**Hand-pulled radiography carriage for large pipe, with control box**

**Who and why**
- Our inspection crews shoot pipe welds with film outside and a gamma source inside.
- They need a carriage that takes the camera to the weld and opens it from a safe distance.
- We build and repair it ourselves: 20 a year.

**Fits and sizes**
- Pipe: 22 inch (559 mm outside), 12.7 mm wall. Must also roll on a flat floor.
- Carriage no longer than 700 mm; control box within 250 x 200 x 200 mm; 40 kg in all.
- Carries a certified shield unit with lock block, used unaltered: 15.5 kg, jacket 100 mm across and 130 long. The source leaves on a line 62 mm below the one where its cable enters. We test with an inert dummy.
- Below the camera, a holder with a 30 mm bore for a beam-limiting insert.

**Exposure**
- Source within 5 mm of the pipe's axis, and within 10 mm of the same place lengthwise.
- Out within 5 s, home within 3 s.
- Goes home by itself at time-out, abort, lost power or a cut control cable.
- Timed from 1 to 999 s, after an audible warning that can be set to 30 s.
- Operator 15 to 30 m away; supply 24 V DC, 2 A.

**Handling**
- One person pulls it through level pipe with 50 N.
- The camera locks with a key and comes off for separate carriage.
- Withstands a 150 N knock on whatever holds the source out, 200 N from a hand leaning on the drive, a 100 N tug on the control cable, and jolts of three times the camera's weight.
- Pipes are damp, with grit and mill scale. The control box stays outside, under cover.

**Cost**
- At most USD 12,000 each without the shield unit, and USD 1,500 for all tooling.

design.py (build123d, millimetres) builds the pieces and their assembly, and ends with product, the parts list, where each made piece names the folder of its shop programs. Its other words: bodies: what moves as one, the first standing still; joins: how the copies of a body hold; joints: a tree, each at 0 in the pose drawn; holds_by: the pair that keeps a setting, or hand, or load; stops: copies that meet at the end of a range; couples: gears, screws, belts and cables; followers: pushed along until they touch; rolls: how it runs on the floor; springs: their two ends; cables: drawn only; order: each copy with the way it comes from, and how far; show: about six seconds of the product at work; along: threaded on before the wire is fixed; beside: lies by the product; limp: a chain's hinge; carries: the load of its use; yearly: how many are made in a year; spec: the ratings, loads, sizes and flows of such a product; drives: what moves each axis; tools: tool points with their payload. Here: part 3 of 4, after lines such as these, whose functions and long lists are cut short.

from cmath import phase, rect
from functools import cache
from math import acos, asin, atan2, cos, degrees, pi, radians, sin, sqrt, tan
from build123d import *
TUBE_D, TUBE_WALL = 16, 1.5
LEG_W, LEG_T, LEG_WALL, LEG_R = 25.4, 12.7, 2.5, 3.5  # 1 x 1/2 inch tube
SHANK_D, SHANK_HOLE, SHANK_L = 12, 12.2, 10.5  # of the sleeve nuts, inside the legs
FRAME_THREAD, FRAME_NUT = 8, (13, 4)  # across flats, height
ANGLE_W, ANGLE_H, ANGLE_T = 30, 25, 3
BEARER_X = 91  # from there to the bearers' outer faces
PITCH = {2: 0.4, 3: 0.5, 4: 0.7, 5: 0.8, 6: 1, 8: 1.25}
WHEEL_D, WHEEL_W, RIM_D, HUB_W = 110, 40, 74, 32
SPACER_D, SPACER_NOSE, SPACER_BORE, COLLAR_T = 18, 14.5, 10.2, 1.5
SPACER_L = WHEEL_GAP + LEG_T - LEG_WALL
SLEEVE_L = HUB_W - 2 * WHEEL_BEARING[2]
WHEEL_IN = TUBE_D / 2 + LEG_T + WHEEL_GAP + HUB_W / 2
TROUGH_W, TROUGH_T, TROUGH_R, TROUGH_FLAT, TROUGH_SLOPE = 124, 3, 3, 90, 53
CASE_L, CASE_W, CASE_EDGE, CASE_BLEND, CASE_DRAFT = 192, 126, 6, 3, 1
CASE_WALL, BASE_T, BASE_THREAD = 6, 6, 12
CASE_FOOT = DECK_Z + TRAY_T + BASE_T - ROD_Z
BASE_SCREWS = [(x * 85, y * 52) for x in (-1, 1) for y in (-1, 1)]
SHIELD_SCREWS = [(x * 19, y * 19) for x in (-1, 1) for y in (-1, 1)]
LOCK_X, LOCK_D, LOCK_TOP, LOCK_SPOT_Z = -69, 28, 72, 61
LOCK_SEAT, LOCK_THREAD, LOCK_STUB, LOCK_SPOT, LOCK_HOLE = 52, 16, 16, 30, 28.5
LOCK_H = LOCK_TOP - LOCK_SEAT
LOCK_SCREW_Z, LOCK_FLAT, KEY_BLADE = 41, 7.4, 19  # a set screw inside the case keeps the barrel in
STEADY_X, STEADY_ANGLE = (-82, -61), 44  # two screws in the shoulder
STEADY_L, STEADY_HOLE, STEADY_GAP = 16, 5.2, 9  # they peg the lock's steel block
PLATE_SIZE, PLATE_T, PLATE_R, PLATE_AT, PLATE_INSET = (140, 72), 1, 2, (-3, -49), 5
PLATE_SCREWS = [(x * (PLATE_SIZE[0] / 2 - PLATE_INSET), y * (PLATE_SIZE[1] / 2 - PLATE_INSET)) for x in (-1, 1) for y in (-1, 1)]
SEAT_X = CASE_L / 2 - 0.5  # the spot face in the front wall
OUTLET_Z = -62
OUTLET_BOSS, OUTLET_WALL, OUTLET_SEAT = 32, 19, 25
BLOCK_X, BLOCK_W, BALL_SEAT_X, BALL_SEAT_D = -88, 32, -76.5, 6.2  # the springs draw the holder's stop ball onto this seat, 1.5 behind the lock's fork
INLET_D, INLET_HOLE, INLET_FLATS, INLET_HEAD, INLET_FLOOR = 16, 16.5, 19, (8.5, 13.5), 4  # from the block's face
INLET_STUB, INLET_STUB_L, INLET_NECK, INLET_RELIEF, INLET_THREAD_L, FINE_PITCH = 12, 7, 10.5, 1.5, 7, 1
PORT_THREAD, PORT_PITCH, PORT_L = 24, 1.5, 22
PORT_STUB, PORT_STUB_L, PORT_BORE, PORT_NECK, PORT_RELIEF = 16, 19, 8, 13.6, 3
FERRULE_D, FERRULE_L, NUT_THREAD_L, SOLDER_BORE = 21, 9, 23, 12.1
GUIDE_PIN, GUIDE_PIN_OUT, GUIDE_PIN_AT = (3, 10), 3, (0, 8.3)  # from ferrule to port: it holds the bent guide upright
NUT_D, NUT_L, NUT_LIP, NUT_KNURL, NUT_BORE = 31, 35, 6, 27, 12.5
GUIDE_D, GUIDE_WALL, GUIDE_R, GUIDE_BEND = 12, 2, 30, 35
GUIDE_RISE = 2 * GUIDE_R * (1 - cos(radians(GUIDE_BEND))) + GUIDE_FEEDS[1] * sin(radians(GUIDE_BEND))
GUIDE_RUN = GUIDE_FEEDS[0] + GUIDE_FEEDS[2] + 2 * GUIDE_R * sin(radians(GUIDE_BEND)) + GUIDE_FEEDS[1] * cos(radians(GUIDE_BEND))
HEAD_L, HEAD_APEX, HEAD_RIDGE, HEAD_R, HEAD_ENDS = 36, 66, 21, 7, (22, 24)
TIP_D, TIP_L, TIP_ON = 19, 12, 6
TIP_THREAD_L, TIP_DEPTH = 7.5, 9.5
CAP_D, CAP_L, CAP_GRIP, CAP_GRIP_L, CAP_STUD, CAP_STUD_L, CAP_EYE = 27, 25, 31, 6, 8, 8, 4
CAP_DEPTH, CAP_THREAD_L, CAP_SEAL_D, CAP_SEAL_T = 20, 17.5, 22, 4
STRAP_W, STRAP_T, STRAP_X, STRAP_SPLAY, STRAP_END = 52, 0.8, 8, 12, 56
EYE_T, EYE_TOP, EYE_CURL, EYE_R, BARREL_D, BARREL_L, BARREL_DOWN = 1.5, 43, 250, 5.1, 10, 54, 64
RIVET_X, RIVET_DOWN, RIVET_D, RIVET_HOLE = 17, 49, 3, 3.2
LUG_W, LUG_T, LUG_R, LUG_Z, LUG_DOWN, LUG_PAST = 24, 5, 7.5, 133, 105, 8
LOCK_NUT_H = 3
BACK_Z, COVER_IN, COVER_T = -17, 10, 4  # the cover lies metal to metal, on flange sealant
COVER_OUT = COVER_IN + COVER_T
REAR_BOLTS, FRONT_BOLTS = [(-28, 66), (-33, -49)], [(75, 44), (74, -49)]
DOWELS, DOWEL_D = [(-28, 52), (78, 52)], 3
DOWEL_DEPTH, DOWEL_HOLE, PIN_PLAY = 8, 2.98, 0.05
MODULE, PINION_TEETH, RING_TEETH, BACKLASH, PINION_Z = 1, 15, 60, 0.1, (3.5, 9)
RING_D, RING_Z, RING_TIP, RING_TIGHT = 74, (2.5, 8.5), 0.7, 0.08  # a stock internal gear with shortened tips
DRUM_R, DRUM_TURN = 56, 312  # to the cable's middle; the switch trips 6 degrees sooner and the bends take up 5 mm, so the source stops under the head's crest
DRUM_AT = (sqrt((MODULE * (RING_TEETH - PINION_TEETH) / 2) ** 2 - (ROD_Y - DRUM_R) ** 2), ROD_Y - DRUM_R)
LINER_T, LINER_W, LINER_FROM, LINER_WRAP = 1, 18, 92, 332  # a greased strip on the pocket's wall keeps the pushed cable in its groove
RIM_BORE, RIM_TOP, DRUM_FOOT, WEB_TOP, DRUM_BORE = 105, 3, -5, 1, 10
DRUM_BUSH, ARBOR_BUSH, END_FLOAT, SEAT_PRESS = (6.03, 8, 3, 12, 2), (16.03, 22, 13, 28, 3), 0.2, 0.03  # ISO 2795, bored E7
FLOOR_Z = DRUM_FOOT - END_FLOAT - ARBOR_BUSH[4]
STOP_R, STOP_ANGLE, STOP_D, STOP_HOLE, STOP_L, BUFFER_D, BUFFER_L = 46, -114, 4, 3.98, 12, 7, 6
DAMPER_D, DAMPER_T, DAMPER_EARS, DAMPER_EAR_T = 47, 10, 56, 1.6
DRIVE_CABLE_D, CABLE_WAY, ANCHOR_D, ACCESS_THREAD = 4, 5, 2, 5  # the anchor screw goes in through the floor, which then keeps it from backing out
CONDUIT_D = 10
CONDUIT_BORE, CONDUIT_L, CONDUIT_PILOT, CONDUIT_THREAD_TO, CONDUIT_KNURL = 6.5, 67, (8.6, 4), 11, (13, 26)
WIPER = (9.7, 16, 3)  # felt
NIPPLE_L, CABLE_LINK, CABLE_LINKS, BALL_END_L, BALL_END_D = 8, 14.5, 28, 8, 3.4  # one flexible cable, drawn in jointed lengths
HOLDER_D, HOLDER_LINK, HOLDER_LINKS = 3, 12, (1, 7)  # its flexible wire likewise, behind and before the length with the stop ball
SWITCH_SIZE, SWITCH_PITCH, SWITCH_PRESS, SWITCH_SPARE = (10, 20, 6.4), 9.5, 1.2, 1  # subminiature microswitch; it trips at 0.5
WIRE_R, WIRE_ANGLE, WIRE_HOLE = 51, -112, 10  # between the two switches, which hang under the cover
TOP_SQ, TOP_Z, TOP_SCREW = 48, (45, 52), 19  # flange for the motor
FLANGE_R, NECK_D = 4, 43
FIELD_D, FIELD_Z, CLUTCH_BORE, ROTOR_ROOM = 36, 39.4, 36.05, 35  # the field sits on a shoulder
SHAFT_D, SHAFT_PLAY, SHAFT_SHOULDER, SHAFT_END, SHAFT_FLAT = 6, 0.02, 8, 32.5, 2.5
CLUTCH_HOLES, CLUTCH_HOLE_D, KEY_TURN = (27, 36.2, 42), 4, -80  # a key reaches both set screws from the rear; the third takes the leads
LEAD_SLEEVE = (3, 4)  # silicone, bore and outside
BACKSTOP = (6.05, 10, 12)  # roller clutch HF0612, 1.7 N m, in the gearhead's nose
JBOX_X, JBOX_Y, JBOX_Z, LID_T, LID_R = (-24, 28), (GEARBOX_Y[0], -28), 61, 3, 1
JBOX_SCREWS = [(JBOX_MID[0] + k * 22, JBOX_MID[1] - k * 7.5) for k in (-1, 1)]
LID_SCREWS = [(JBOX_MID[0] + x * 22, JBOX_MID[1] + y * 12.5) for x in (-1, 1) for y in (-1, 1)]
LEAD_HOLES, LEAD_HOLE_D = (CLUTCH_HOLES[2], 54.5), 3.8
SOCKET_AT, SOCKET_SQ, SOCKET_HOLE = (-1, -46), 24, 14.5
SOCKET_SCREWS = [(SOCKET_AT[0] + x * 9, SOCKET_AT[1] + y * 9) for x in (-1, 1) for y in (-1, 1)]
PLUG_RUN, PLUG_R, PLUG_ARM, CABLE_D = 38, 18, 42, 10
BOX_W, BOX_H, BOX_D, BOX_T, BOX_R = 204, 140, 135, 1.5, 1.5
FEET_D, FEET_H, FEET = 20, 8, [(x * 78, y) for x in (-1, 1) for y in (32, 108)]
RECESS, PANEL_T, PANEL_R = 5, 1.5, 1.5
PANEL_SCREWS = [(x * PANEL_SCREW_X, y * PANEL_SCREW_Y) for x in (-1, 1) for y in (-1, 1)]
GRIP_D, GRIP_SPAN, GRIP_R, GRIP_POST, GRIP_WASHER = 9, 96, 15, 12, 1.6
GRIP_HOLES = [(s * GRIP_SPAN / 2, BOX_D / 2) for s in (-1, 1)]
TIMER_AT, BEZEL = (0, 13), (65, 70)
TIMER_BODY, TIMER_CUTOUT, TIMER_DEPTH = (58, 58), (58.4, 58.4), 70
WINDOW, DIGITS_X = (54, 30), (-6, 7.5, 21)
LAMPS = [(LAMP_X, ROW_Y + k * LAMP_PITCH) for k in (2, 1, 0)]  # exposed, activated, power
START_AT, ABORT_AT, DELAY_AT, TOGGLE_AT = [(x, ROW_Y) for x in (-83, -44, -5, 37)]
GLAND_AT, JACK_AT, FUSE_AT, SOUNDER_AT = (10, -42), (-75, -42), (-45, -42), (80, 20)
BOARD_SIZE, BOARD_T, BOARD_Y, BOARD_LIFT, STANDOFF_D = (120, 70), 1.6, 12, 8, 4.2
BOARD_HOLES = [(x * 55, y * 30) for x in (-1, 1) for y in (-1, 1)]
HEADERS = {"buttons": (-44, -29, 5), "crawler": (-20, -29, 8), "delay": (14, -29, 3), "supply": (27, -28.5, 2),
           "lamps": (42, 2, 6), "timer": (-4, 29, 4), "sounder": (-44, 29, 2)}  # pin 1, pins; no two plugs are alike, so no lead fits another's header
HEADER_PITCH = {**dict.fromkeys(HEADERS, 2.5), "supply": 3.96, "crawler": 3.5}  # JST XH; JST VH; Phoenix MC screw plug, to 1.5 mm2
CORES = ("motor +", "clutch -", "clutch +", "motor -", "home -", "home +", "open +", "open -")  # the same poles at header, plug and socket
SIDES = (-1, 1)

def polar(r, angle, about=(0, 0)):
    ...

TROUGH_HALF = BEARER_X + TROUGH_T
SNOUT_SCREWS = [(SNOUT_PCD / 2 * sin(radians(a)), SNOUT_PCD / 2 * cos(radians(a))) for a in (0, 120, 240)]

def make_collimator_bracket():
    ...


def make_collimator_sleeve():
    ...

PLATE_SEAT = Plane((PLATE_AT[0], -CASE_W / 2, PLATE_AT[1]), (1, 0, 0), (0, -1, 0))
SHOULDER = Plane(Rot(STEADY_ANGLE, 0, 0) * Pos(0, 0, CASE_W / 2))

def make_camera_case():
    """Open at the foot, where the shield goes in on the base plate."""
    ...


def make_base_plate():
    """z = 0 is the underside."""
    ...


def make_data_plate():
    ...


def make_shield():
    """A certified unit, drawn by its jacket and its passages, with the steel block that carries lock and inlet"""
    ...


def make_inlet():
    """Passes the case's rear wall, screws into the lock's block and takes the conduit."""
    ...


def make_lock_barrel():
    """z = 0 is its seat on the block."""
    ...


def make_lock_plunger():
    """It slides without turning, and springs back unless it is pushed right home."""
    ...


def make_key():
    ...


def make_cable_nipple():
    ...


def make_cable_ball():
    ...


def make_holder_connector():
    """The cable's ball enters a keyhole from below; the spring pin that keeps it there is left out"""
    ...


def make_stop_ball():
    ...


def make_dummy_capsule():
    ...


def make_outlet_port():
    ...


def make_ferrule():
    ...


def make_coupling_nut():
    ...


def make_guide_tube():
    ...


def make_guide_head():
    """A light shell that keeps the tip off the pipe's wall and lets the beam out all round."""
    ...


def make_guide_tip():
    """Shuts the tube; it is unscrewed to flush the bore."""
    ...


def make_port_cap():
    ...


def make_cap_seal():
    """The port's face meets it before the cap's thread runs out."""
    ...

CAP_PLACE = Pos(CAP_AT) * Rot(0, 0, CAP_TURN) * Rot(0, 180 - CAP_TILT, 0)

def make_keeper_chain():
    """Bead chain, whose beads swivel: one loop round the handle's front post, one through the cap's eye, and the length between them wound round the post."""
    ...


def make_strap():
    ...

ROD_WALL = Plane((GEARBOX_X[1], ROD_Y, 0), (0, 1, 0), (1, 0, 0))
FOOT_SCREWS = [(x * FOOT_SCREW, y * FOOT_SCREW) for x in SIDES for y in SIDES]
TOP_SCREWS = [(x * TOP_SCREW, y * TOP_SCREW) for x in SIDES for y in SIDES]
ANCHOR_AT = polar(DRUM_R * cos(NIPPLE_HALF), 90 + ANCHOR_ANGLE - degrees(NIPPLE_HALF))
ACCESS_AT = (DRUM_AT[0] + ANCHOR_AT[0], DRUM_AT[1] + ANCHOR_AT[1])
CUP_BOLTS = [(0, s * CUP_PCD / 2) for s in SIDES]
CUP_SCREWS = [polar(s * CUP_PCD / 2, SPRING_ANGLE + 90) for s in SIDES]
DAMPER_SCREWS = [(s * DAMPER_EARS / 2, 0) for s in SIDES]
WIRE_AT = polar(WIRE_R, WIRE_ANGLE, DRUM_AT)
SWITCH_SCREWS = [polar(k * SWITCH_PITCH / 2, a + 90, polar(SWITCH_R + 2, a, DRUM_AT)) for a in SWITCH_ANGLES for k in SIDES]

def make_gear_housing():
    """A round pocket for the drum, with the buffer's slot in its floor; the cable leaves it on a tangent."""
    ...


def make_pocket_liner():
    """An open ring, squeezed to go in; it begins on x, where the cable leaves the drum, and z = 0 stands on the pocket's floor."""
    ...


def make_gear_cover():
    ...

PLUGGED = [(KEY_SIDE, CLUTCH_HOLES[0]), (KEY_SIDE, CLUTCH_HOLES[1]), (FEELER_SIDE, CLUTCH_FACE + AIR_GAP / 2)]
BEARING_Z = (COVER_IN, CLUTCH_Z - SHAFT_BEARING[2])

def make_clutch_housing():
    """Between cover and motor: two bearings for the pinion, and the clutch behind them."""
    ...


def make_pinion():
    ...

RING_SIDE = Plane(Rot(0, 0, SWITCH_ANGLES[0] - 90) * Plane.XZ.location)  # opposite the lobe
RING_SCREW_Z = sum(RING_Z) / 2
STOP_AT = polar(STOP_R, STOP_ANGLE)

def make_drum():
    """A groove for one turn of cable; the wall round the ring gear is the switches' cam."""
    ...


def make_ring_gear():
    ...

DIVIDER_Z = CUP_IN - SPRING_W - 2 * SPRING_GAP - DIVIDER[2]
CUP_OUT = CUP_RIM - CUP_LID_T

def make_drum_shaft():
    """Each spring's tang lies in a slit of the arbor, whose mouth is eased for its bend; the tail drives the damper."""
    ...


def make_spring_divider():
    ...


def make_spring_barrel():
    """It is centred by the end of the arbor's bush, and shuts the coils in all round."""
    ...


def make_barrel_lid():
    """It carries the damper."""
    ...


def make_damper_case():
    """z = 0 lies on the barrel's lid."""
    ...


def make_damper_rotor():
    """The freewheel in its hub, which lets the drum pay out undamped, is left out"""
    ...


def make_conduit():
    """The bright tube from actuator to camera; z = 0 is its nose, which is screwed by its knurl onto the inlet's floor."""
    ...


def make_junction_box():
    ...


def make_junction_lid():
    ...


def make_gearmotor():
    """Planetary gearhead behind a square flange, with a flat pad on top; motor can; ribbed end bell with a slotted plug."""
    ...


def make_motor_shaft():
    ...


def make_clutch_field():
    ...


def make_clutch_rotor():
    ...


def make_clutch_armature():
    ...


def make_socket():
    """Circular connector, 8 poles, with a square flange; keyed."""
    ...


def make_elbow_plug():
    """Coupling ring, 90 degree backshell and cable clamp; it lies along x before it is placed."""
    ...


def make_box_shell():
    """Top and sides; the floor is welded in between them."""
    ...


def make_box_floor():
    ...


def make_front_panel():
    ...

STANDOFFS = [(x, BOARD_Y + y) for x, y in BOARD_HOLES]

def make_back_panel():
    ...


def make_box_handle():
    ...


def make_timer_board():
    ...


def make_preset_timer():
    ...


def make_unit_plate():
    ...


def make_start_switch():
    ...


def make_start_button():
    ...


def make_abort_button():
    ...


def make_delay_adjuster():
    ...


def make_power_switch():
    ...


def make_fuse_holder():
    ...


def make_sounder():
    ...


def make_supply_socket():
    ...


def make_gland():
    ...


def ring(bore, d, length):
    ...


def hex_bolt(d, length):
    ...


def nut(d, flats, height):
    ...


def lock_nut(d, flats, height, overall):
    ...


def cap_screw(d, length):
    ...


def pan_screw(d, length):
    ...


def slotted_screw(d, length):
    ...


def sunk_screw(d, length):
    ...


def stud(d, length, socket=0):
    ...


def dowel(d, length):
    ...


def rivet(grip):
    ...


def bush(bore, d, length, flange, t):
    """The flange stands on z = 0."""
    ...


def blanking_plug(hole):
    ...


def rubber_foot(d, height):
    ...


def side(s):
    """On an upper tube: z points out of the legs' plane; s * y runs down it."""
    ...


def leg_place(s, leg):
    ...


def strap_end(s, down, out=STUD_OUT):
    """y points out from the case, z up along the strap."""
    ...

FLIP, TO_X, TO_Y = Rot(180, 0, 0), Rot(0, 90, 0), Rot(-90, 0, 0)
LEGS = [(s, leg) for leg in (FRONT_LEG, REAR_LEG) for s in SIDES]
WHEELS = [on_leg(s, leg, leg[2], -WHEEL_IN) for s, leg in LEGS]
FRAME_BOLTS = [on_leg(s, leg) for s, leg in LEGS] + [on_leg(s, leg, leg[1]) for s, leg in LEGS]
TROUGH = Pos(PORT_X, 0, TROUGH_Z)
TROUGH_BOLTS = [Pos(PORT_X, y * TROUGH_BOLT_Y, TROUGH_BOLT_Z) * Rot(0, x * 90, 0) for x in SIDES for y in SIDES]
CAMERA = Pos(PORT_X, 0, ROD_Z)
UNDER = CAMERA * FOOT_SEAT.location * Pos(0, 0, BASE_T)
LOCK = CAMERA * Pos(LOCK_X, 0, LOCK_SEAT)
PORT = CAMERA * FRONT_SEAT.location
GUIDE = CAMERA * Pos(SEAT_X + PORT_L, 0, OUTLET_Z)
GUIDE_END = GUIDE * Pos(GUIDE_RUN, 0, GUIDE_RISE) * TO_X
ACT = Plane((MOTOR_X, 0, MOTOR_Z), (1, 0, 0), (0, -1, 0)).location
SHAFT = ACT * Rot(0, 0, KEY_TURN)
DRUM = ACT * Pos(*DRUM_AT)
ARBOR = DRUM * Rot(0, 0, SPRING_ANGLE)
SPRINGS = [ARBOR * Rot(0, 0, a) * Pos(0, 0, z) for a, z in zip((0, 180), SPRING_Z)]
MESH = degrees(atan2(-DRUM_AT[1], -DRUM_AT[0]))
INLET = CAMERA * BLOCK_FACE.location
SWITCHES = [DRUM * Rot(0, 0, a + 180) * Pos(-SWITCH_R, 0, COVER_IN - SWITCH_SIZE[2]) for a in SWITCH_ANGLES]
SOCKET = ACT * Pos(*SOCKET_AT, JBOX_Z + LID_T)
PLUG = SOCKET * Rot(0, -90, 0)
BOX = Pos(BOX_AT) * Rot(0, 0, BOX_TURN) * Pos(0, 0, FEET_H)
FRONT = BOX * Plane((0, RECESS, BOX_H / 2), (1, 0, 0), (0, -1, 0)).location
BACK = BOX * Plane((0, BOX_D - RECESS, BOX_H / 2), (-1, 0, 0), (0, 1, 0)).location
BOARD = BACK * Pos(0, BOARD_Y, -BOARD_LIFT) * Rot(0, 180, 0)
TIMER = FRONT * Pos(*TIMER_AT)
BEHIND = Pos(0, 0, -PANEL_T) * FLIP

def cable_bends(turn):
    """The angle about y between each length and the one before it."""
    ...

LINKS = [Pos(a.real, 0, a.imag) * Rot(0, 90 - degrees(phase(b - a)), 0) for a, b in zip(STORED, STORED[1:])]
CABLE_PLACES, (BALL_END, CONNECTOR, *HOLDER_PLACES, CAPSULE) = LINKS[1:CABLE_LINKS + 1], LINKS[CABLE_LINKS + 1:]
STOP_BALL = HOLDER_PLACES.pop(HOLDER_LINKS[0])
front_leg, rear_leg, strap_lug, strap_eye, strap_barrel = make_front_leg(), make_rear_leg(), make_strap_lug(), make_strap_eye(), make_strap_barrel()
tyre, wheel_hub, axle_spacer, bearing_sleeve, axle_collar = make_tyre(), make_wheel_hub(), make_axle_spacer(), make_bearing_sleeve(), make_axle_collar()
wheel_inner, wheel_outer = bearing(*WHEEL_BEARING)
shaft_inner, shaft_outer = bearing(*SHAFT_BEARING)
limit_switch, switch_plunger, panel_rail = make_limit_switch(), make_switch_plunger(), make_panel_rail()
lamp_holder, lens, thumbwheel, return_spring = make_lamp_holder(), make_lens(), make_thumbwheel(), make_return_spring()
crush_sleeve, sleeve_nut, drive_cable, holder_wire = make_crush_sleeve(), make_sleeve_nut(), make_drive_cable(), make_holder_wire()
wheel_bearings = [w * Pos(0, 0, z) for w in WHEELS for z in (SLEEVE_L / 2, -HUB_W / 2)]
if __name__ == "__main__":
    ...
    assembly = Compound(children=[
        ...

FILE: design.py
        *[at * Pos(0, 0, -TUBE_D / 2 - LEG_WALL - SHANK_L) * FLIP * sleeve_nut for at in FRAME_BOLTS],  # Sleeve nut
        *[w * tyre for w in WHEELS],  # Tyre
        *[w * wheel_hub for w in WHEELS],  # Wheel hub
        *[at * wheel_inner for at in wheel_bearings],  # Wheel bearing inner
        *[at * wheel_outer for at in wheel_bearings],  # Wheel bearing outer
        *[w * Pos(0, 0, -SLEEVE_L / 2) * bearing_sleeve for w in WHEELS],  # Bearing sleeve
        *[w * Pos(0, 0, HUB_W / 2 + SPACER_L) * FLIP * axle_spacer for w in WHEELS],  # Axle spacer
        *[w * Pos(0, 0, -HUB_W / 2 - COLLAR_T) * axle_collar for w in WHEELS],  # Axle collar
        *[w * Pos(0, 0, -HUB_W / 2 - COLLAR_T) * FLIP * hex_bolt(10, 70) for w in WHEELS],  # Axle bolt
        *[w * Pos(0, 0, WHEEL_IN - TUBE_D / 2) * lock_nut(10, 16, 8.4, 11.4) for w in WHEELS],  # Axle nut
        TROUGH * make_collimator_bracket(),  # Collimator bracket-1
        TROUGH * make_collimator_sleeve(),  # Collimator sleeve-1
        *[TROUGH * Pos(x, y, TROUGH_T) * sunk_screw(3, 10) for x, y in SNOUT_SCREWS],  # Collimator screw
        *[at * Pos(0, 0, TROUGH_HALF) * slotted_screw(6, 20) for at in TROUGH_BOLTS],  # Bracket screw
        *[at * Pos(0, 0, BEARER_X - ANGLE_T) * FLIP * lock_nut(6, 10, 5.2, 7) for at in TROUGH_BOLTS],  # Bracket nut
        CAMERA * make_camera_case(),  # Camera case-1
        CAMERA * Pos(0, 0, CASE_FOOT - BASE_T) * make_base_plate(),  # Base plate-1
        *[UNDER * Pos(x, y) * sunk_screw(5, 16) for x, y in BASE_SCREWS],  # Base screw
        *[UNDER * Pos(x, y) * sunk_screw(6, 16) for x, y in SHIELD_SCREWS],  # Shield screw
        CAMERA * make_shield(),  # Shield-1
        INLET * make_inlet(),  # Inlet-1
        CONNECTOR * make_holder_connector(),  # Holder connector-1
        *[at * holder_wire for at in HOLDER_PLACES[::2]],  # Holder wire A
        *[at * holder_wire for at in HOLDER_PLACES[1::2]],  # Holder wire B
        STOP_BALL * make_stop_ball(),  # Stop ball-1
        CAPSULE * make_dummy_capsule(),  # Dummy capsule-1
        LOCK * make_lock_barrel(),  # Lock barrel-1
        LOCK * make_lock_plunger(),  # Lock plunger-1
        LOCK * Pos(0, 0, LOCK_H) * make_key(),  # Key-1
        CAMERA * Pos(LOCK_X, LOCK_FLAT + 8, LOCK_SCREW_Z) * TO_Y * stud(4, 8, 2),  # Lock screw-1
        *[CAMERA * SHOULDER.location * Pos(x, 0) * pan_screw(5, STEADY_L) for x in STEADY_X],  # Shoulder screw
        CAMERA * PLATE_SEAT.location * make_data_plate(),  # Data plate-1
        *[CAMERA * PLATE_SEAT.location * Pos(x, y, PLATE_T) * pan_screw(4, 6) for x, y in PLATE_SCREWS],  # Plate screw
        PORT * make_outlet_port(),  # Outlet port-1
        PORT * Pos(0, 0, PORT_L) * make_ferrule(),  # Ferrule-1
        PORT * Pos(*GUIDE_PIN_AT, PORT_L - GUIDE_PIN_OUT) * dowel(*GUIDE_PIN),  # Guide pin-1
        PORT * Pos(0, 0, PORT_L + FERRULE_L + NUT_LIP - NUT_L) * make_coupling_nut(),  # Coupling nut-1
        GUIDE * make_guide_tube(),  # Guide tube-1
        GUIDE_END * Pos(0, 0, -TIP_ON - HEAD_L) * make_guide_head(),  # Guide head-1
        GUIDE_END * Pos(0, 0, -TIP_ON) * make_guide_tip(),  # Guide tip-1
        CAMERA * CAP_PLACE * make_port_cap(),  # Port cap-1
        CAMERA * CAP_PLACE * Pos(0, 0, CAP_L - CAP_DEPTH) * make_cap_seal(),  # Cap seal-1
        CAMERA * make_keeper_chain(),  # Keeper chain-1
        CAMERA * Pos(STRAP_X, 0, 0) * make_strap(),  # Strap-1
        *[strap_end(s, BARREL_DOWN) * strap_eye for s in SIDES],  # Strap eye
        *[strap_end(s, BARREL_DOWN) * strap_barrel for s in SIDES],  # Strap barrel
        *[strap_end(s, RIVET_DOWN, CASE_W / 2 + STRAP_T) * Pos(k * RIVET_X, 0) * TO_Y * rivet(STRAP_T + EYE_T) for s in SIDES for k in SIDES],  # Strap rivet
        *[strap_end(s, BARREL_DOWN - 3.5) * stud(6, 55) for s in SIDES],  # Strap stud
        *[strap_end(s, LUG_DOWN) * FLIP * nut(6, 10, 5.2) for s in SIDES],  # Strap nut
        *[strap_end(s, LUG_DOWN - LUG_T) * nut(6, 10, LOCK_NUT_H) for s in SIDES],  # Strap lock nut
        ACT * make_gear_housing(),  # Gear housing-1
        ACT * Pos(0, 0, COVER_IN) * make_gear_cover(),  # Gear cover-1
        ACT * Pos(*WIRE_AT, COVER_IN) * FLIP * bush(7, WIRE_HOLE + 0.4, COVER_T, 13, 1.5),  # Cover grommet-1
        *[ACT * Pos(x, y, COVER_OUT) * hex_bolt(6, 16) for x, y in REAR_BOLTS + FRONT_BOLTS],  # Cover bolt
        *[ACT * Pos(x, y, BACK_Z - ANGLE_T) * FLIP * cap_screw(6, 16) for x, y in REAR_BOLTS + FRONT_BOLTS],  # Actuator screw
        *[ACT * Pos(x, y, COVER_IN - DOWEL_DEPTH) * dowel(DOWEL_D, 12) for x, y in DOWELS],  # Cover dowel
        ACT * ROD_WALL.location * Pos(0, 0, -WIPER[2]) * ring(*WIPER),  # Rod wiper-1
        INLET * Pos(0, 0, INLET_FLOOR) * make_conduit(),  # Conduit-1
        DRUM * Rot(0, 0, LINER_FROM) * Pos(0, 0, FLOOR_Z) * make_pocket_liner(),  # Pocket liner-1
        DRUM * make_drum(),  # Drum-1
        ARBOR * make_drum_shaft(),  # Drum shaft-1
        DRUM * Pos(0, 0, FLOOR_Z) * bush(*ARBOR_BUSH),  # Arbor bush-1
        DRUM * Pos(0, 0, COVER_IN) * FLIP * bush(*DRUM_BUSH),  # Drum bush-1
        DRUM * Rot(0, 0, MESH + (KEY_TURN - MESH) * PINION_TEETH / RING_TEETH) * make_ring_gear(),  # Ring gear-1
        DRUM * RING_SIDE.location * Pos(0, RING_SCREW_Z, RING_D / 2 + 3) * stud(3, 3, 1.5),  # Ring screw-1
        DRUM * Pos(*STOP_AT, WEB_TOP - STOP_L) * dowel(STOP_D, STOP_L),  # Stop pin-1
        DRUM * Pos(*STOP_AT, DRUM_FOOT - BUFFER_L) * ring(STOP_D - 0.2, BUFFER_D, BUFFER_L),  # Home buffer-1
        DRUM * make_spring_barrel(),  # Spring barrel-1
        *[at * return_spring for at in SPRINGS],  # Return spring
        DRUM * Pos(0, 0, DIVIDER_Z) * make_spring_divider(),  # Spring divider-1
        DRUM * make_barrel_lid(),  # Barrel lid-1
        *[DRUM * Pos(x, y, CUP_OUT) * FLIP * cap_screw(3, 10) for x, y in CUP_SCREWS],  # Barrel screw
        *[DRUM * Pos(x, y, CUP_OUT) * FLIP * cap_screw(4, 55) for x, y in CUP_BOLTS],  # Barrel bolt
        DRUM * Pos(0, 0, CUP_OUT) * make_damper_case(),  # Damper case-1
        ARBOR * Pos(0, 0, CUP_OUT) * make_damper_rotor(),  # Damper rotor-1
        *[DRUM * Pos(x, y, CUP_OUT - DAMPER_EAR_T) * FLIP * cap_screw(4, 8) for x, y in DAMPER_SCREWS],  # Damper screw
        DRUM * Pos(*ANCHOR_AT, DRUM_FOOT) * FLIP * cap_screw(ANCHOR_D, RIM_TOP - DRUM_FOOT),  # Anchor screw-1
        ACT * Pos(*ACCESS_AT, BACK_Z) * FLIP * sunk_screw(ACCESS_THREAD, 8),  # Access screw-1
        LINKS[0] * make_cable_nipple(),  # Cable nipple-1

        *[at * drive_cable for at in CABLE_PLACES[::2]],  # Drive cable A
        *[at * drive_cable for at in CABLE_PLACES[1::2]],  # Drive cable B
        BALL_END * make_cable_ball(),  # Cable ball-1
        *[at * limit_switch for at in SWITCHES],  # Limit switch
        *[at * Pos(out, 0) * switch_plunger for at, out in zip(SWITCHES, (0, SWITCH_PRESS))],  # Switch plunger
        *[ACT * Pos(x, y, COVER_IN - SWITCH_SIZE[2]) * FLIP * cap_screw(2, 10) for x, y in SWITCH_SCREWS],  # Switch screw
        ACT * make_clutch_housing(),  # Clutch housing-1
        *[ACT * Pos(x, y, COVER_IN) * FLIP * sunk_screw(4, 10) for x, y in FOOT_SCREWS],  # Housing screw
        SHAFT * make_pinion(),  # Pinion-1
        *[ACT * Pos(0, 0, z) * shaft_inner for z in BEARING_Z],  # Pinion bearing inner
        *[ACT * Pos(0, 0, z) * shaft_outer for z in BEARING_Z],  # Pinion bearing outer
        ACT * make_clutch_field(),  # Clutch field-1
        SHAFT * make_clutch_rotor(),  # Clutch rotor-1
        SHAFT * make_clutch_armature(),  # Clutch armature-1
        *[SHAFT * Pos(0, -SHAFT_FLAT - 5, z) * Rot(90, 0, 0) * stud(3, 5, 1.5) for z in CLUTCH_HOLES[:2]],  # Set screw
        *[ACT * plane.location * Pos(0, z, NECK_D / 2) * blanking_plug(CLUTCH_HOLE_D) for plane, z in PLUGGED],  # Blanking plug
        ACT * make_gearmotor(),  # Gearmotor-1
        SHAFT * make_motor_shaft(),  # Motor shaft-1
        ACT * Pos(0, 0, TOP_Z[1] - 2) * ring(*BACKSTOP),  # Backstop-1
        *[ACT * Pos(x, y, TOP_Z[1] + 5) * cap_screw(4, 12) for x, y in TOP_SCREWS],  # Motor screw
        ACT * Pos(0, -FIELD_D / 2, LEAD_HOLES[0]) * Rot(90, 0, 0) * ring(*LEAD_SLEEVE, 14),  # Clutch sleeve-1
        ACT * Pos(0, -TOP_SQ / 2, LEAD_HOLES[1]) * Rot(90, 0, 0) * ring(*LEAD_SLEEVE, 8),  # Motor sleeve-1
        ACT * make_junction_box(),  # Junction box-1
        *[ACT * Pos(x, y, COVER_IN) * FLIP * sunk_screw(4, 12) for x, y in JBOX_SCREWS],  # Junction screw
        ACT * Pos(0, 0, JBOX_Z) * make_junction_lid(),  # Junction lid-1
        *[ACT * Pos(x, y, JBOX_Z + LID_T) * pan_screw(3, 10) for x, y in LID_SCREWS],  # Lid screw
        SOCKET * make_socket(),  # Socket-1
        *[ACT * Pos(x, y, JBOX_Z + LID_T + 2) * pan_screw(3, 5) for x, y in SOCKET_SCREWS],  # Socket screw
        PLUG * make_elbow_plug(),  # Elbow plug-1
        BOX * make_box_shell(),  # Box shell-1
        BOX * make_box_floor(),  # Box floor-1
        *[face * Rot(0, 0, a) * Pos(0, BOX_T - BOX_H / 2, -PANEL_T) * TO_Y * panel_rail for face in (FRONT, BACK) for a in (0, 180)],  # Panel rail
        *[BOX * Pos(x, y) * rubber_foot(FEET_D, FEET_H) for x, y in FEET],  # Foot
        BOX * Plane((*GRIP_HOLES[0], BOX_H + GRIP_WASHER), (0, 0, 1), (1, 0, 0)).location * make_box_handle(),  # Box handle-1
        *[BOX * Pos(x, y, BOX_H) * ring(6.4, 12, GRIP_WASHER) for x, y in GRIP_HOLES],  # Handle washer
        *[BOX * Pos(x, y, BOX_H - BOX_T) * FLIP * pan_screw(5, 10) for x, y in GRIP_HOLES],  # Handle screw
        FRONT * make_front_panel(),  # Front panel-1
        BACK * make_back_panel(),  # Back panel-1
        *[face * Pos(x, y) * pan_screw(4, 6) for face in (FRONT, BACK) for x, y in PANEL_SCREWS],  # Panel screw
        TIMER * make_preset_timer(),  # Preset timer-1
        *[TIMER * Pos(x, 0) * thumbwheel for x in DIGITS_X],  # Thumbwheel
        TIMER * make_unit_plate(),  # Unit plate-1
        *[FRONT * Pos(*at) * lamp_holder for at in LAMPS],  # Lamp holder
        *[FRONT * Pos(*at) * lens for at in LAMPS[::2]],  # Red lens
        FRONT * Pos(*LAMPS[1]) * lens,  # Amber lens-1
        FRONT * Pos(*START_AT) * make_start_switch(),  # Start switch-1
        FRONT * Pos(*START_AT) * make_start_button(),  # Start button-1
        *[FRONT * Pos(*at) * BEHIND * nut(14, 17, 3) for at in (*LAMPS, START_AT)],  # Panel nut
        FRONT * Pos(*ABORT_AT) * make_abort_button(),  # Abort button-1
        FRONT * Pos(*ABORT_AT) * nut(7, 9, 2),  # Abort nut-1
        FRONT * Pos(*DELAY_AT) * make_delay_adjuster(),  # Delay adjuster-1
        FRONT * Pos(*DELAY_AT) * Rot(0, 0, 30) * nut(10, 14, 5),  # Adjuster nut-1
        FRONT * Pos(*TOGGLE_AT) * make_power_switch(),  # Power switch-1
        FRONT * Pos(*TOGGLE_AT) * ring(12, 17, 3),  # Switch ring-1
        BACK * Pos(*GLAND_AT) * make_gland(),  # Gland-1
        BACK * Pos(*GLAND_AT) * BEHIND * nut(16, 20, 4),  # Gland nut-1
        BACK * Pos(*JACK_AT) * make_supply_socket(),  # Supply socket-1
        BACK * Pos(*JACK_AT) * BEHIND * nut(8, 13, 4),  # Socket nut-1
        BACK * Pos(*FUSE_AT) * make_fuse_holder(),  # Fuse holder-1
        BACK * Pos(*FUSE_AT) * BEHIND * nut(12, 15, 3),  # Fuse nut-1
        BACK * Pos(*SOUNDER_AT) * make_sounder(),  # Sounder-1
        BACK * Pos(*SOUNDER_AT) * BEHIND * nut(22, 27, 4),  # Sounder nut-1
        *[BACK * Pos(x, y) * FLIP * ring(3, STANDOFF_D, BOARD_LIFT) for x, y in STANDOFFS],  # Standoff
        BOARD * make_timer_board(),  # Timer board-1
        *[BOARD * Pos(x, y, BOARD_T) * pan_screw(3, 6) for x, y in BOARD_HOLES],  # Board screw
    ])


# ---- Product

def xyz(place, x=0, y=0, z=0):
    return [round(v, 3) for v in (place * Pos(x, y, z)).position]


def way(place, x=0, y=0, z=1):
    return [round(v, 5) for v in (place * Pos(x, y, z)).position - place.position]


def copies(name, *numbers):
    return [f"{name}-{n}" for n in numbers]


def every(name, count):
    return copies(name, *range(1, count + 1))


def by_turns(name, count):
    return [f"{name} {'AB'[k % 2]}-{k // 2 + 1}" for k in range(count)]


def put(names, place=Location(), travel=0, toward=(0, 0, 1)):
    names = [names] if isinstance(names, str) else names
    return {"put": names, "from": way(place, *toward), "travel": travel} if travel else {"put": names}


def made(folder, material, finish, **more):
    return {"folder": folder, "material": material, "finish": finish, **more}


def unit(name, material, finish, grams, *threads):
    return {"bought": name, "material": material, "finish": finish, "grams": grams, **({"threads": list(threads)} if threads else {})}


def thread(male, d, pitch, start, end):
    start, end = ([0, 0, p] if isinstance(p, (int, float)) else list(p) for p in (start, end))
    return {"male": male, "d": d, "pitch": pitch, "from": start, "to": end}


def lead(d, finish, *points):
    """Points are (place, position) or (place, position, direction)."""
    return {"d": d, "finish": finish, "through": [["frame", xyz(p[0], *p[1]), *[way(p[0], *v) for v in p[2:]]] for p in points]}


STEEL, SHEET, TURNING, STAINLESS, STAINLESS_304 = "mild steel S235", "steel DC01", "free-cutting steel 11SMnPb30", "stainless steel 303", "stainless steel 304"
S355, C45, BRASS, ALUMINIUM, ALUMINIUM_SHEET = "structural steel S355", "steel C45", "brass C360", "aluminium 6061-T6", "aluminium 5052-H32"
GREY, PALE, BLACK, RUBBER = "#b9b8b4 paint", "#e9e6e0 paint", "#17181a paint", "#2b2b2a rubber"
CORE = "certified S-channel shield for a radiography camera, with lock block"
SOURCE, CABLE_UNIT = "inert dummy source on a pigtail cable, with stop ball and connector", "push-pull drive cable 4 x 422, with nipple and ball end"
LOCK_UNIT, WHEEL_UNIT = "plunger lock M16 with forked bolt and key", "rubber-tyred wheel 110 x 40 for 6000 bearings"
BEARING_UNIT = "ball bearing 6000-2RS, 10 x 26 x 8, sealed on both sides"
MOTOR_UNIT, CLUTCH_UNIT = "DC gear motor 24 V 15 W, 80:1, 75 rpm, 0.7 N m, with roller backstop", "electromagnetic clutch coupling 24 V 4 W, 0.8 N m"
DAMPER_UNIT = "one-way rotary disc damper 47, 0.6 N m at 20 rpm"
SWITCH_UNIT, TIMER_UNIT = "subminiature microswitch 3 A with overtravel plunger", "preset timer 24 V, 1 to 999 s, with three thumbwheels"
LAMP_UNIT, START_UNIT = "panel lamp 24 V 1 W, M14", "push button 3 A, normally open, M14"
IN, OUT, BACKWARD, FORWARD = (0, 0, -1), (0, 0, 1), (-1, 0, 0), (1, 0, 0)
WORLD = Location()
WHEEL_NAMES = ["near front wheel", "far front wheel", "near rear wheel", "far rear wheel"]
LENSES = ("Red lens-1", "Amber lens-1", "Red lens-2")
RED, BLUE = "red plastic", "blue plastic"
HOLDER = ["Holder connector-1", *by_turns("Holder wire", sum(HOLDER_LINKS)), "Dummy capsule-1"]
HOLDER.insert(1 + HOLDER_LINKS[0], "Stop ball-1")
CABLE = [*by_turns("Drive cable", CABLE_LINKS), "Cable ball-1"]
BENDS = [f"cable {n}" for n in range(1, len(CABLE) + 1)] + [f"holder {n}" for n in range(1, len(HOLDER) + 1)]
STORED_BENDS = cable_bends(0)


def projection(seconds, out, steps=40):
    """The drum pays the cable out or takes it in, and each length follows the way."""
    turns = [DRUM_TURN * k / steps for k in (range(1, steps + 1) if out else range(steps - 1, -1, -1))]
    return [{"move": {"exposure": turn, **{name: round(now - home, 3) for name, now, home in zip(BENDS, cable_bends(turn), STORED_BENDS)}},
             "seconds": round(seconds / steps, 3), "steady": True} for turn in turns]


def pin(header, k):
    """A wire's end at pin k of a header on the board."""
    x, y, _ = HEADERS[header]
    return BOARD, (x + k * HEADER_PITCH[header], y, BOARD_T), IN


def tag(face, at, x, depth, toward=IN, y=0):
    return face, (at[0] + x, at[1] + y, -depth), toward


def socket_pin(core):
    k = CORES.index(core)
    return ACT, (SOCKET_AT[0] + 4.5 * cos(radians(45 * k + 22.5)), SOCKET_AT[1] + 4.5 * sin(radians(45 * k + 22.5)), JBOX_Z + LID_T - 8), OUT


def switch_lead(which, k):
    """From a limit switch, behind it and clear above the drum, through the cover to the socket."""
    s, place, z = (1, -1)[which], SWITCHES[which], (4.2, 2.2)[k]
    behind = [(place, (-8.3, -s * y, z), (0, -s, 0)) for y in (-3, 7)[:2 * k]]
    lane = polar(WIRE_R + (-1.2, 1.2)[k], WIRE_ANGLE - s * 1.4, DRUM_AT)
    return lead(1.2, (RED, BLUE)[k], (place, (-SWITCH_SIZE[0] / 2 - 2, s * (-7, 7)[k], z), (-0.5 * k, -s, 0)), *behind,
                (ACT, (*lane, COVER_IN), OUT), (ACT, (*lane, 22), OUT), socket_pin(("home ", "open ")[which] + "+-"[k]))


# One rail: 24 V DC, 2 A, from the supply socket through the fuse and the power switch to the board; a 7812 on the board gives 12 V, 30 mA, to delay and watchdog.
# Latch relay K1: its coil runs through the abort button (normally closed), the preset timer's contact and the start button; it feeds sounder, activated lamp and K2.
# Relay K2 (10 A) feeds the clutch (0.17 A) and, through a diode that keeps its back-EMF from the relays, the gearmotor (0.7 A; 0.8 A at the clutch's slip).
# Open switch: pulls in K3 (two poles, 8 A), which holds itself, starts the preset timer and shorts the motor, so that the drum stops within 2 degrees.
# If K3 isn't in after 6 s, the watchdog drops K1 and K2. While the timer counts, the clutch stays on and the gearhead's backstop holds the source out.
# Time-out, abort, watchdog or lost power frees the clutch, and the springs wind the source home.
# Home switch: closed at home, it holds K4 in. With the source out, a parted drive cable, a broken core or a loose plug, K4 drops and works the exposed lamp and the sounder.
# All reach the board by the 8-core cable (0.75 mm2) and a screw plug: two cores each.
# In the box the supply has a VH plug (10 A); sounder, adjuster, timer, buttons and lamps have XH plugs (3 A) of 2, 3, 4, 5 and 6 poles.
# The supply is an isolated 24 V, so no metal needs an earth. The cable is 15 to 30 m long; 0.7 m of it is drawn
CABLES = [
    lead(CABLE_D, "black rubber", (PLUG, (PLUG_RUN + PLUG_R, 0, PLUG_ARM - 12), OUT), (PLUG, (PLUG_RUN + PLUG_R, 0, PLUG_ARM + 4), OUT),
         *[(WORLD, p) for p in ((-335, -129, 140), (-368, -156, 132), (-386, -200, 119), (-388, -252, 109), (-386, -298, 96), (-388, -329, 74), (-384, -345, 46), (-372, -344, 20), (-355, -324, 7))],
         (BOX, (-118, 168, -2.5)), (BOX, (-86, 203, 1)), (BOX, (-45, 211, 14)), (BOX, (-16, 192, 25)), (BACK, (*GLAND_AT, 30), IN), (BACK, (*GLAND_AT, -8), IN)),
    *[lead(1.4, RED if "+" in core else BLUE, (BACK, (GLAND_AT[0] + 3 * cos(radians(45 * k)), GLAND_AT[1] + 3 * sin(radians(45 * k)), -8), IN),
           (BOARD, (HEADERS["crawler"][0] + k * HEADER_PITCH["crawler"], -41, 28), (0, 1, 0)), pin("crawler", k)) for k, core in enumerate(CORES)],
    *[lead(1.6, (RED, BLUE)[k], tag(FRONT, at, (-3, 3)[k], depth), pin(header, poles[k])) for k in (0, 1)
      for header, poles, at, depth in (("buttons", (0, 1), START_AT, 31), ("buttons", (3, 4), ABORT_AT, 21), ("delay", (0, 2), DELAY_AT, 19),
                                       *[("lamps", (2 * n, 2 * n + 1), lamp, 31) for n, lamp in enumerate(LAMPS)])],
    *[lead(1.6, (RED, BLUE)[k % 2], tag(FRONT, TIMER_AT, x, TIMER_DEPTH + 5, y=20), pin("timer", k)) for k, x in enumerate((-9, -3, 3, 9))],
    lead(1.6, RED, tag(BACK, JACK_AT, 2.5, 13), (BACK, (-61, -42, -45), FORWARD), tag(BACK, FUSE_AT, -3, 33, OUT)),
    lead(1.6, RED, tag(BACK, FUSE_AT, 3, 33), tag(FRONT, TOGGLE_AT, 3, 23, OUT)),
    lead(1.6, RED, tag(FRONT, TOGGLE_AT, -3, 23), pin("supply", 0)),
    lead(1.6, BLUE, tag(BACK, JACK_AT, -2.5, 13), (BACK, (-50, -30, -58), FORWARD), pin("supply", 1)),
    *[lead(1.6, (RED, BLUE)[k], tag(BACK, SOUNDER_AT, x, 27), (BACK, (60, 30 + x, -42), BACKWARD), pin("sounder", k)) for k, x in enumerate((-3, 3))],
    *[lead(1.2, (RED, BLUE)[k], (ACT, (0.7 * s, -TOP_SQ / 2, LEAD_HOLES[1]), (0, -1, 0)), (ACT, (0.7 * s, -33, LEAD_HOLES[1]), (0, -1, 0)), (ACT, (s * 7, -37, 53), (s, 0, -0.5)),
           (ACT, (s * 12 - 1, -40, 47), IN), (ACT, (s * 8 - 1, -43, 43), (-s, -0.3, 0)), socket_pin("motor " + "+-"[k])) for k, s in enumerate(SIDES[::-1])],
    *[lead(1.2, (RED, BLUE)[k], (ACT, (x, -FIELD_D / 2, LEAD_HOLES[0]), (0, -1, 0)), (ACT, (x, -32, LEAD_HOLES[0]), (0, -1, 0)), socket_pin("clutch " + "+-"[k])) for k, x in enumerate((-0.7, 0.7))],
    *[switch_lead(which, k) for which in (0, 1) for k in (0, 1)],
]

# Each frame is tacked in a weld jig: V-blocks take the tubes, and pins through the crush sleeves' bores clock them.
# The uprights' bolt holes and the camera's dowel holes are then drilled in one jig, so the conduit lines up with the inlet.
ORDER = [
    put("Lower tube-1"), put("Bearer-2", travel=120, toward=FORWARD), put("Bearer-1", travel=90, toward=BACKWARD), put("Actuator bearer-1", travel=80, toward=BACKWARD),
    put("Lower tube-2", travel=420, toward=FORWARD), put("Tray-1", travel=40),
    *[put(f"Strap lug-{n}", travel=30, toward=(0, s, 0)) for n, s in enumerate(SIDES, 1)],
    put("Rear upright-1", travel=30), put("Front upright-1", travel=30, toward=BACKWARD), *[put(f"Crush sleeve-{n + 4}", side(s), 20) for n, (s, _) in enumerate(LEGS, 1)],
    put(every("Camera dowel", 2), travel=20),
    {"group": "top frame", "steps": [put("Cross link-1"), put(every("Upper tube", 2), travel=210, toward=BACKWARD), put("Cross link-2", travel=30, toward=BACKWARD),
                                     *[put(f"Crush sleeve-{n}", side(s), 20) for n, (s, _) in enumerate(LEGS, 1)]]},
    {"group": "collimator", "steps": [put("Collimator sleeve-1"), put("Collimator bracket-1", travel=20), put(every("Collimator screw", 3), travel=20)]},
    put("@collimator", travel=40, toward=IN),
    *[step for n, at in enumerate(TROUGH_BOLTS, 1) for step in (put(f"Bracket screw-{n}", at, 25), {"put": [f"Bracket nut-{n}"], "path": [way(at, z=-35), [0, 0, -25], [0, 150, 0]]})],
    {"group": "camera", "steps": [
        put("Camera case-1"), put("Outlet port-1", PORT, 20),  # the guide pin's hole is drilled in its face now, at the top
        {"group": "core", "steps": [put("Shield-1"), put("Base plate-1", UNDER, 20), put(every("Shield screw", 4), UNDER, 25),
                                    put(["Lock barrel-1", "Lock plunger-1", "Key-1"], travel=60), put("Lock screw-1", travel=15, toward=(0, 1, 0))]},
        put("@core", UNDER, 230), put(every("Base screw", 4), UNDER, 25), put(every("Shoulder screw", 2), SHOULDER.location, 20), put("Inlet-1", INLET, 20),
        put("Data plate-1", PLATE_SEAT.location, 10), put(every("Plate screw", 4), PLATE_SEAT.location, 12),
        {"put": ["Strap-1"], "in_place": "threaded"},  # the thin band is fed under the handle
        *[step for n, s in enumerate(SIDES, 1) for step in (
            {"group": f"eye {n}", "steps": [put(f"Strap eye-{n}"), put(f"Strap barrel-{n}", travel=60, toward=FORWARD)]},
            put(f"@eye {n}", strap_end(s, 0), 30, IN), put(copies("Strap rivet", 2 * n - 1, 2 * n), strap_end(s, 0), 10, (0, 1, 0)))]]},
    {"group": "actuator", "steps": [
        put("Gear housing-1"), put(every("Cover dowel", 2), ACT, 15), put("Arbor bush-1", ACT, 35), put("Rod wiper-1", travel=10, toward=FORWARD), put("Pocket liner-1", ACT, 25),
        {"group": "drum", "steps": [put("Drum-1"), put("Ring gear-1", ACT, 12), put("Ring screw-1", DRUM * RING_SIDE.location, 25), put("Drum shaft-1", ACT, 25, IN),
                                    put("Stop pin-1", ACT, 15, IN), put("Home buffer-1", ACT, 12, IN)]},
        put("@drum", ACT, 100),  # liner and groove are greased; no spring acts on the drum until the barrel goes on
        {"put": ["Cable nipple-1"], "in_place": "threaded"}, put("Anchor screw-1", ACT, 25, IN), put("Access screw-1", ACT, 12, IN), *[{"put": [length], "in_place": "wound"} for length in CABLE],
        {"group": "drive", "steps": [
            put("Clutch housing-1"), put(["Pinion bearing inner-1", "Pinion bearing outer-1"], ACT, 12, IN), put(["Pinion bearing inner-2", "Pinion bearing outer-2"], ACT, 40),
            put("Pinion-1", ACT, 30, IN), put(["Clutch field-1", "Clutch rotor-1", "Clutch armature-1"], ACT, 35), put(["Gearmotor-1", "Motor shaft-1", "Backstop-1"], ACT, 25),
            put(every("Motor screw", 4), ACT, 20), put(every("Set screw", 2), SHAFT, 25, (0, -1, 0)),
            *[put(f"Blanking plug-{n}", ACT * plane.location, 8) for n, (plane, _) in enumerate(PLUGGED, 1)],
            put("Gear cover-1", ACT, 25, IN), put(every("Housing screw", 4), ACT, 15, IN), put(["Cover grommet-1", "Drum bush-1"], ACT, 8, IN),
            {"group": "junction", "steps": [put("Junction box-1"), put(["Clutch sleeve-1", "Motor sleeve-1"], ACT, 16, (0, 1, 0))]},
            put("@junction", ACT, 30, (0, -1, 0)), put(every("Junction screw", 2), ACT, 15, IN),
            *[put([f"Limit switch-{n}", f"Switch plunger-{n}"], ACT, 12, IN) for n in (1, 2)], put(every("Switch screw", 4), ACT, 15, IN),
            {"group": "lid", "steps": [put("Junction lid-1"), put("Socket-1", ACT, 15), put(every("Socket screw", 4), ACT, 20)]},
            put("@lid", ACT, 20), put(every("Lid screw", 4), ACT, 15)]},  # all eight leads are on the socket before the lid is shut
        put("@drive", ACT, 25), put(every("Cover bolt", 4), ACT, 20), put("Conduit-1", travel=60, toward=FORWARD)]},
    # In service the conduit is unscrewed and slid back, and a socket on the drum's tail slackens the cable; then the locked camera lifts off its dowels, and its connector off the cable's ball.
    put("@camera", travel=60), {"put": ["@actuator"], "path": [[-11, 0, 0], [0, -110, 0]]}, put(every("Actuator screw", 4), ACT, 20, IN),
    *[{"put": [length], "in_place": "threaded"} for length in HOLDER],  # the cable is cranked out of the outlet, takes the connector and draws the holder in
    {"group": "barrel", "steps": [put("Spring barrel-1"), put("Return spring-1", ACT, 40, IN), put("Spring divider-1", ACT, 25, IN), put("Return spring-2", ACT, 25, IN),
                                  put("Barrel lid-1", ACT, 10, IN), put(every("Barrel screw", 2), ACT, 15, IN)]},  # unwound, the greased springs lie loose in it
    put("@barrel", ACT, 75, IN),  # held 5 short of its seat, it is turned 4 turns and pushed home; the uprights hold its flats until the bolts are in
    put(every("Barrel bolt", 2), ACT, 60, IN), put(["Damper case-1", "Damper rotor-1"], ACT, 25, IN), put(every("Damper screw", 2), ACT, 15, IN),
    *[step for n, s in enumerate(SIDES, 1) for step in (put(f"Strap lock nut-{n}", strap_end(s, 0), 20, (0, 1, 0)), put(f"Strap stud-{n}", strap_end(s, 0), 50, IN),
                                                        put(f"Strap nut-{n}", strap_end(s, 0), 15, IN))],
    *[step for n, (s, leg) in enumerate(LEGS, 1) for step in (put(f"{'Front' if n < 3 else 'Rear'} leg-{(n - 1) % 2 + 1}", leg_place(s, leg), 120, BACKWARD),
                                                              put(f"Frame bolt-{n + 4}", side(s), 40), put(f"Sleeve nut-{n + 4}", side(s), 20, IN))],
    put("@top frame", travel=40),
    *[step for n, (s, leg) in enumerate(LEGS, 1) for step in (put(f"Frame bolt-{n}", side(s), 40), put(f"Sleeve nut-{n}", side(s), 20, IN))],
    *[step for n, w in enumerate(WHEELS, 1) for step in (
        {"group": f"wheel {n}", "steps": [
            put([f"Wheel hub-{n}", f"Tyre-{n}"]), put([f"Wheel bearing inner-{2 * n}", f"Wheel bearing outer-{2 * n}"], w, 20, IN), put(f"Bearing sleeve-{n}", w, 35),
            put([f"Wheel bearing inner-{2 * n - 1}", f"Wheel bearing outer-{2 * n - 1}"], w, 20), put(f"Axle collar-{n}", w, 10, IN), put(f"Axle bolt-{n}", w, 75, IN), put(f"Axle spacer-{n}", w, 40)]},
        put(f"@wheel {n}", w, 30, IN), put(f"Axle nut-{n}", w, 15))],
    {"group": "guide", "steps": [put("Guide tube-1"), put("Coupling nut-1", travel=30, toward=BACKWARD),
                                 put("Ferrule-1", travel=35, toward=BACKWARD),  # the nut is pushed back along the tube while the ferrule is soldered
                                 put("Guide pin-1", travel=30, toward=BACKWARD),  # soldered in the same heat, in line with the bends
                                 put("Guide head-1", travel=50, toward=FORWARD), put("Guide tip-1", travel=15, toward=FORWARD)]},  # once the flux is flushed out of the open bore
    put("@guide", travel=30, toward=FORWARD),
    {"group": "cap", "steps": [put("Port cap-1"), put("Cap seal-1", CAP_PLACE, 25)]}, put("@cap", travel=30, toward=FORWARD), {"put": ["Keeper chain-1"], "in_place": "threaded"},
    {"group": "timer box", "steps": [
        put("Box shell-1"), put("Panel rail-2", BOX, 20, IN), put("Panel rail-4", BOX, 20, IN),
        {"group": "floor", "steps": [put("Box floor-1"), put(copies("Panel rail", 1, 3), BOX, 20)]}, put("@floor", BOX, 30, IN),
        put(every("Foot", 4), BOX, 10, IN), put(every("Handle washer", 2), BOX, 10), put("Box handle-1", BOX, 15), put(every("Handle screw", 2), BOX, 20, IN),
        {"group": "front", "steps": [
            put("Front panel-1"), put(["Preset timer-1", *every("Thumbwheel", 3), "Unit plate-1"], FRONT, 80),
            *[put([f"Lamp holder-{n}", glass], FRONT, 35) for n, glass in enumerate(LENSES, 1)],
            put(["Start switch-1", "Start button-1"], FRONT, 35), put(every("Panel nut", 4), FRONT, 35, IN),
            put(["Abort button-1", "Delay adjuster-1"], FRONT, 30, IN), {"put": ["Power switch-1"], "path": [way(FRONT, 0, 0, -9), way(FRONT, 0, 5, -18)]},
            put(["Abort nut-1", "Adjuster nut-1"], FRONT, 15), {"put": ["Switch ring-1"], "path": [way(FRONT, 0, 0, 9), way(FRONT, 0, -5, 18)]}]},
        {"group": "back", "steps": [
            put("Back panel-1"), put(every("Standoff", 4), BACK, 12), put(["Gland-1", "Supply socket-1", "Fuse holder-1", "Sounder-1"], BACK, 40),
            put(["Gland nut-1", "Socket nut-1", "Fuse nut-1", "Sounder nut-1"], BACK, 40, IN), put("Timer board-1", BOARD, 15), put(every("Board screw", 4), BOARD, 10)]},
        put("@front", FRONT, 85), put(copies("Panel screw", 1, 2, 3, 4), FRONT, 15), put("@back", BACK, 45), put(copies("Panel screw", 5, 6, 7, 8), BACK, 15)]},
    put("@timer box", travel=50), put("Elbow plug-1", ACT, 15),
]

product = {
    "name": "Radiography pipe crawler with timer box",
    "yearly": 20,
    "pieces": {
        "Lower tube": made("lower_tube", S355, "chrome"), "Upper tube": made("upper_tube", S355, "chrome"), "Cross link": made("cross_link", STEEL, "chrome"),
        "Bearer": made("bearer", STEEL, "chrome"), "Actuator bearer": made("actuator_bearer", STEEL, "chrome"), "Tray": made("tray", S355, "chrome"),
        "Camera dowel": {"bought": "ISO2338 8x12", "finish": "stainless steel"},
        "Strap lug": made("strap_lug", S355, "chrome"), "Rear upright": made("rear_upright", STEEL, "chrome"), "Front upright": made("front_upright", STEEL, "chrome"),
        "Front leg": made("front_leg", S355, "chrome"), "Rear leg": made("rear_leg", S355, "chrome"), "Crush sleeve": made("crush_sleeve", S355, "chrome"),
        "Frame bolt": {"bought": "ISO4017 M8x35", "finish": "chrome"}, "Sleeve nut": made("sleeve_nut", TURNING, "chrome", threads=[thread(False, FRAME_THREAD, PITCH[FRAME_THREAD], -SHANK_L, FRAME_NUT[1])]),
        "Tyre": unit(WHEEL_UNIT, "rubber NR", RUBBER, 190), "Wheel hub": unit(WHEEL_UNIT, "aluminium", "aluminium", 240),
        "Wheel bearing inner": unit(BEARING_UNIT, "steel", "steel", 5), "Wheel bearing outer": unit(BEARING_UNIT, "steel", "steel", 14),
        "Bearing sleeve": made("bearing_sleeve", C45, "zinc steel"), "Axle spacer": made("axle_spacer", C45, "zinc steel"),
        "Axle collar": made("axle_collar", C45, "zinc steel"),
        "Axle bolt": {"bought": "ISO4017 M10x70"}, "Axle nut": {"bought": "ISO7040 M10"},
        "Collimator bracket": made("collimator_bracket", STEEL, BLACK), "Collimator sleeve": made("collimator_sleeve", TURNING, BLACK),
        "Collimator screw": {"bought": "ISO10642 M3x10", "finish": "blackened steel"}, "Bracket nut": {"bought": "ISO7040 M6"},
        "Bracket screw": unit("slotted pan head screw ISO 1580, M6 x 20", "steel", "zinc steel", 6, thread(True, 6, 1, 0, -20)),
        "Camera case": made("camera_case", "aluminium A356", GREY, threads=[thread(False, PORT_STUB, PORT_PITCH, (SEAT_X, 0, OUTLET_Z), (SEAT_X - OUTLET_WALL, 0, OUTLET_Z))]),
        "Base plate": made("base_plate", ALUMINIUM, "aluminium"), "Data plate": made("data_plate", ALUMINIUM_SHEET, "#d2d1cc paint"),
        "Base screw": {"bought": "ISO10642 M5x16"}, "Shield screw": {"bought": "ISO10642 M6x16"}, "Shoulder screw": {"bought": "ISO7045 M5x16"}, "Plate screw": {"bought": "ISO7045 M4x6"},
        "Shield": unit(CORE, "tungsten alloy in a stainless jacket", "stainless steel", 15500,
                       thread(False, LOCK_THREAD, FINE_PITCH, (LOCK_X, 0, LOCK_SEAT), (LOCK_X, 0, LOCK_SEAT - LOCK_STUB - 2)),
                       thread(False, INLET_STUB, FINE_PITCH, (BLOCK_X, 0, 0), (BLOCK_X + INLET_STUB_L + 1.5, 0, 0)),
                       thread(False, 4, PITCH[4], (LOCK_X, BLOCK_W / 2, LOCK_SCREW_Z), (LOCK_X, LOCK_THREAD / 2, LOCK_SCREW_Z)),
                       *[thread(False, 6, 1, (x, y, CASE_FOOT), (x, y, CASE_FOOT + 14)) for x, y in SHIELD_SCREWS]),
        "Inlet": made("inlet", STAINLESS, "stainless steel", threads=[thread(True, INLET_STUB, FINE_PITCH, -INLET_RELIEF, -INLET_STUB_L),
                                                                      thread(False, CONDUIT_D, FINE_PITCH, INLET_HEAD[1], INLET_HEAD[1] - INLET_THREAD_L)]),
        "Holder connector": unit(SOURCE, STAINLESS_304, "stainless steel", 1.6), **{f"Holder wire {k}": unit(SOURCE, STAINLESS_304, "stainless steel", 0.9) for k in "AB"},
        "Stop ball": unit(SOURCE, STAINLESS_304, "stainless steel", 1.4), "Dummy capsule": unit(SOURCE, STAINLESS_304, "stainless steel", 1.6),
        "Lock barrel": unit(LOCK_UNIT, "brass", "chrome", 95, thread(True, LOCK_THREAD, FINE_PITCH, 0, -LOCK_STUB)), "Lock plunger": unit(LOCK_UNIT, "steel", "chrome", 34),
        "Key": unit(LOCK_UNIT, "nickel silver", "nickel", 8), "Lock screw": {"bought": "ISO4026 M4x8"},
        "Outlet port": made("outlet_port", STAINLESS, "stainless steel", threads=[thread(True, PORT_STUB, PORT_PITCH, -PORT_RELIEF, -PORT_STUB_L), thread(True, PORT_THREAD, PORT_PITCH, 0, PORT_L)]),
        "Ferrule": made("ferrule", STAINLESS_304, "stainless steel"), "Guide pin": {"bought": "ISO2338 3x10", "finish": "stainless steel"},
        "Coupling nut": made("coupling_nut", BRASS, "chrome", threads=[thread(False, PORT_THREAD, PORT_PITCH, 0, NUT_THREAD_L)]),
        "Guide tube": made("guide_tube", STAINLESS_304, "stainless steel", threads=[thread(True, GUIDE_D, FINE_PITCH, (GUIDE_RUN, 0, GUIDE_RISE), (GUIDE_RUN - TIP_THREAD_L, 0, GUIDE_RISE))]),
        "Guide head": made("guide_head", "aluminium A356", "#46423e paint"),
        "Guide tip": made("guide_tip", STAINLESS, "stainless steel", threads=[thread(False, GUIDE_D, FINE_PITCH, 0, TIP_THREAD_L)]),
        "Port cap": made("port_cap", BRASS, "chrome"), "Cap seal": made("cap_seal", "rubber NBR", "black rubber"),
        "Keeper chain": unit("bead chain 3.2, with two loop couplings", STAINLESS_304, "stainless steel", 7),
        "Strap": made("strap", STAINLESS_304, "stainless steel", flexible=True), "Strap eye": made("strap_eye", STAINLESS_304, "stainless steel"),
        "Strap barrel": made("strap_barrel", STAINLESS_304, "stainless steel", threads=[thread(False, 6, 1, -BARREL_D / 2, BARREL_D / 2)]),
        "Strap rivet": {"bought": "RIVET 3x2.3"}, "Strap stud": {"bought": "ROD M6x55"}, "Strap nut": {"bought": "ISO4032 M6"}, "Strap lock nut": {"bought": "ISO4035 M6"},
        "Gear housing": made("gear_housing", ALUMINIUM, "aluminium"), "Gear cover": made("gear_cover", ALUMINIUM, "aluminium"),
        "Cover bolt": {"bought": "ISO4017 M6x16"}, "Actuator screw": {"bought": "ISO4762 M6x16"}, "Cover dowel": {"bought": "ISO2338 3x12", "finish": "blackened steel"},
        "Rod wiper": unit("oiled felt ring 16 x 3, for a 10 rod", "felt", "dark grey felt", 0.2), "Cover grommet": unit("sleeve grommet 7 x 10", "rubber NBR", "black rubber", 0.4),
        "Blanking plug": unit("blanking plug for a 4 mm hole", "rubber NBR", "grey rubber", 0.1),
        "Conduit": made("conduit", STAINLESS, "stainless steel", threads=[thread(True, CONDUIT_D, FINE_PITCH, CONDUIT_PILOT[1], CONDUIT_THREAD_TO)]),
        "Drum": made("drum", ALUMINIUM, "aluminium"), "Drum shaft": made("drum_shaft", C45, "blackened steel"),
        "Drum bush": unit("flanged bush 6 x 8 x 5, sintered bronze", "sintered bronze", "bronze", 1.7), "Pocket liner": made("pocket_liner", "PTFE", "white plastic"),
        "Arbor bush": unit("flanged bush 16 x 22 x 16, sintered bronze", "sintered bronze", "bronze", 24),
        "Ring gear": unit("internal gear, module 1, 60 teeth, 74 x 6", C45, "blackened steel", 68), "Ring screw": {"bought": "ISO4026 M3x3"},
        "Stop pin": {"bought": "ISO2338 4x12"}, "Home buffer": unit("rubber sleeve 3.8 x 7 x 6", "rubber NBR", "black rubber", 0.2),
        "Return spring": unit("flat spiral spring 15 x 0.6 x 2150, 0.164 N m a turn", "spring steel", "steel", 152), "Spring divider": made("spring_divider", STAINLESS_304, "stainless steel"),
        "Spring barrel": made("spring_barrel", ALUMINIUM, "aluminium"), "Barrel lid": made("barrel_lid", ALUMINIUM, "aluminium"),
        "Barrel screw": {"bought": "ISO4762 M3x10"}, "Barrel bolt": {"bought": "ISO4762 M4x55"},
        "Damper case": unit(DAMPER_UNIT, "steel", "zinc steel", 45), "Damper rotor": unit(DAMPER_UNIT, "steel", "steel", 10), "Damper screw": {"bought": "ISO4762 M4x8"},
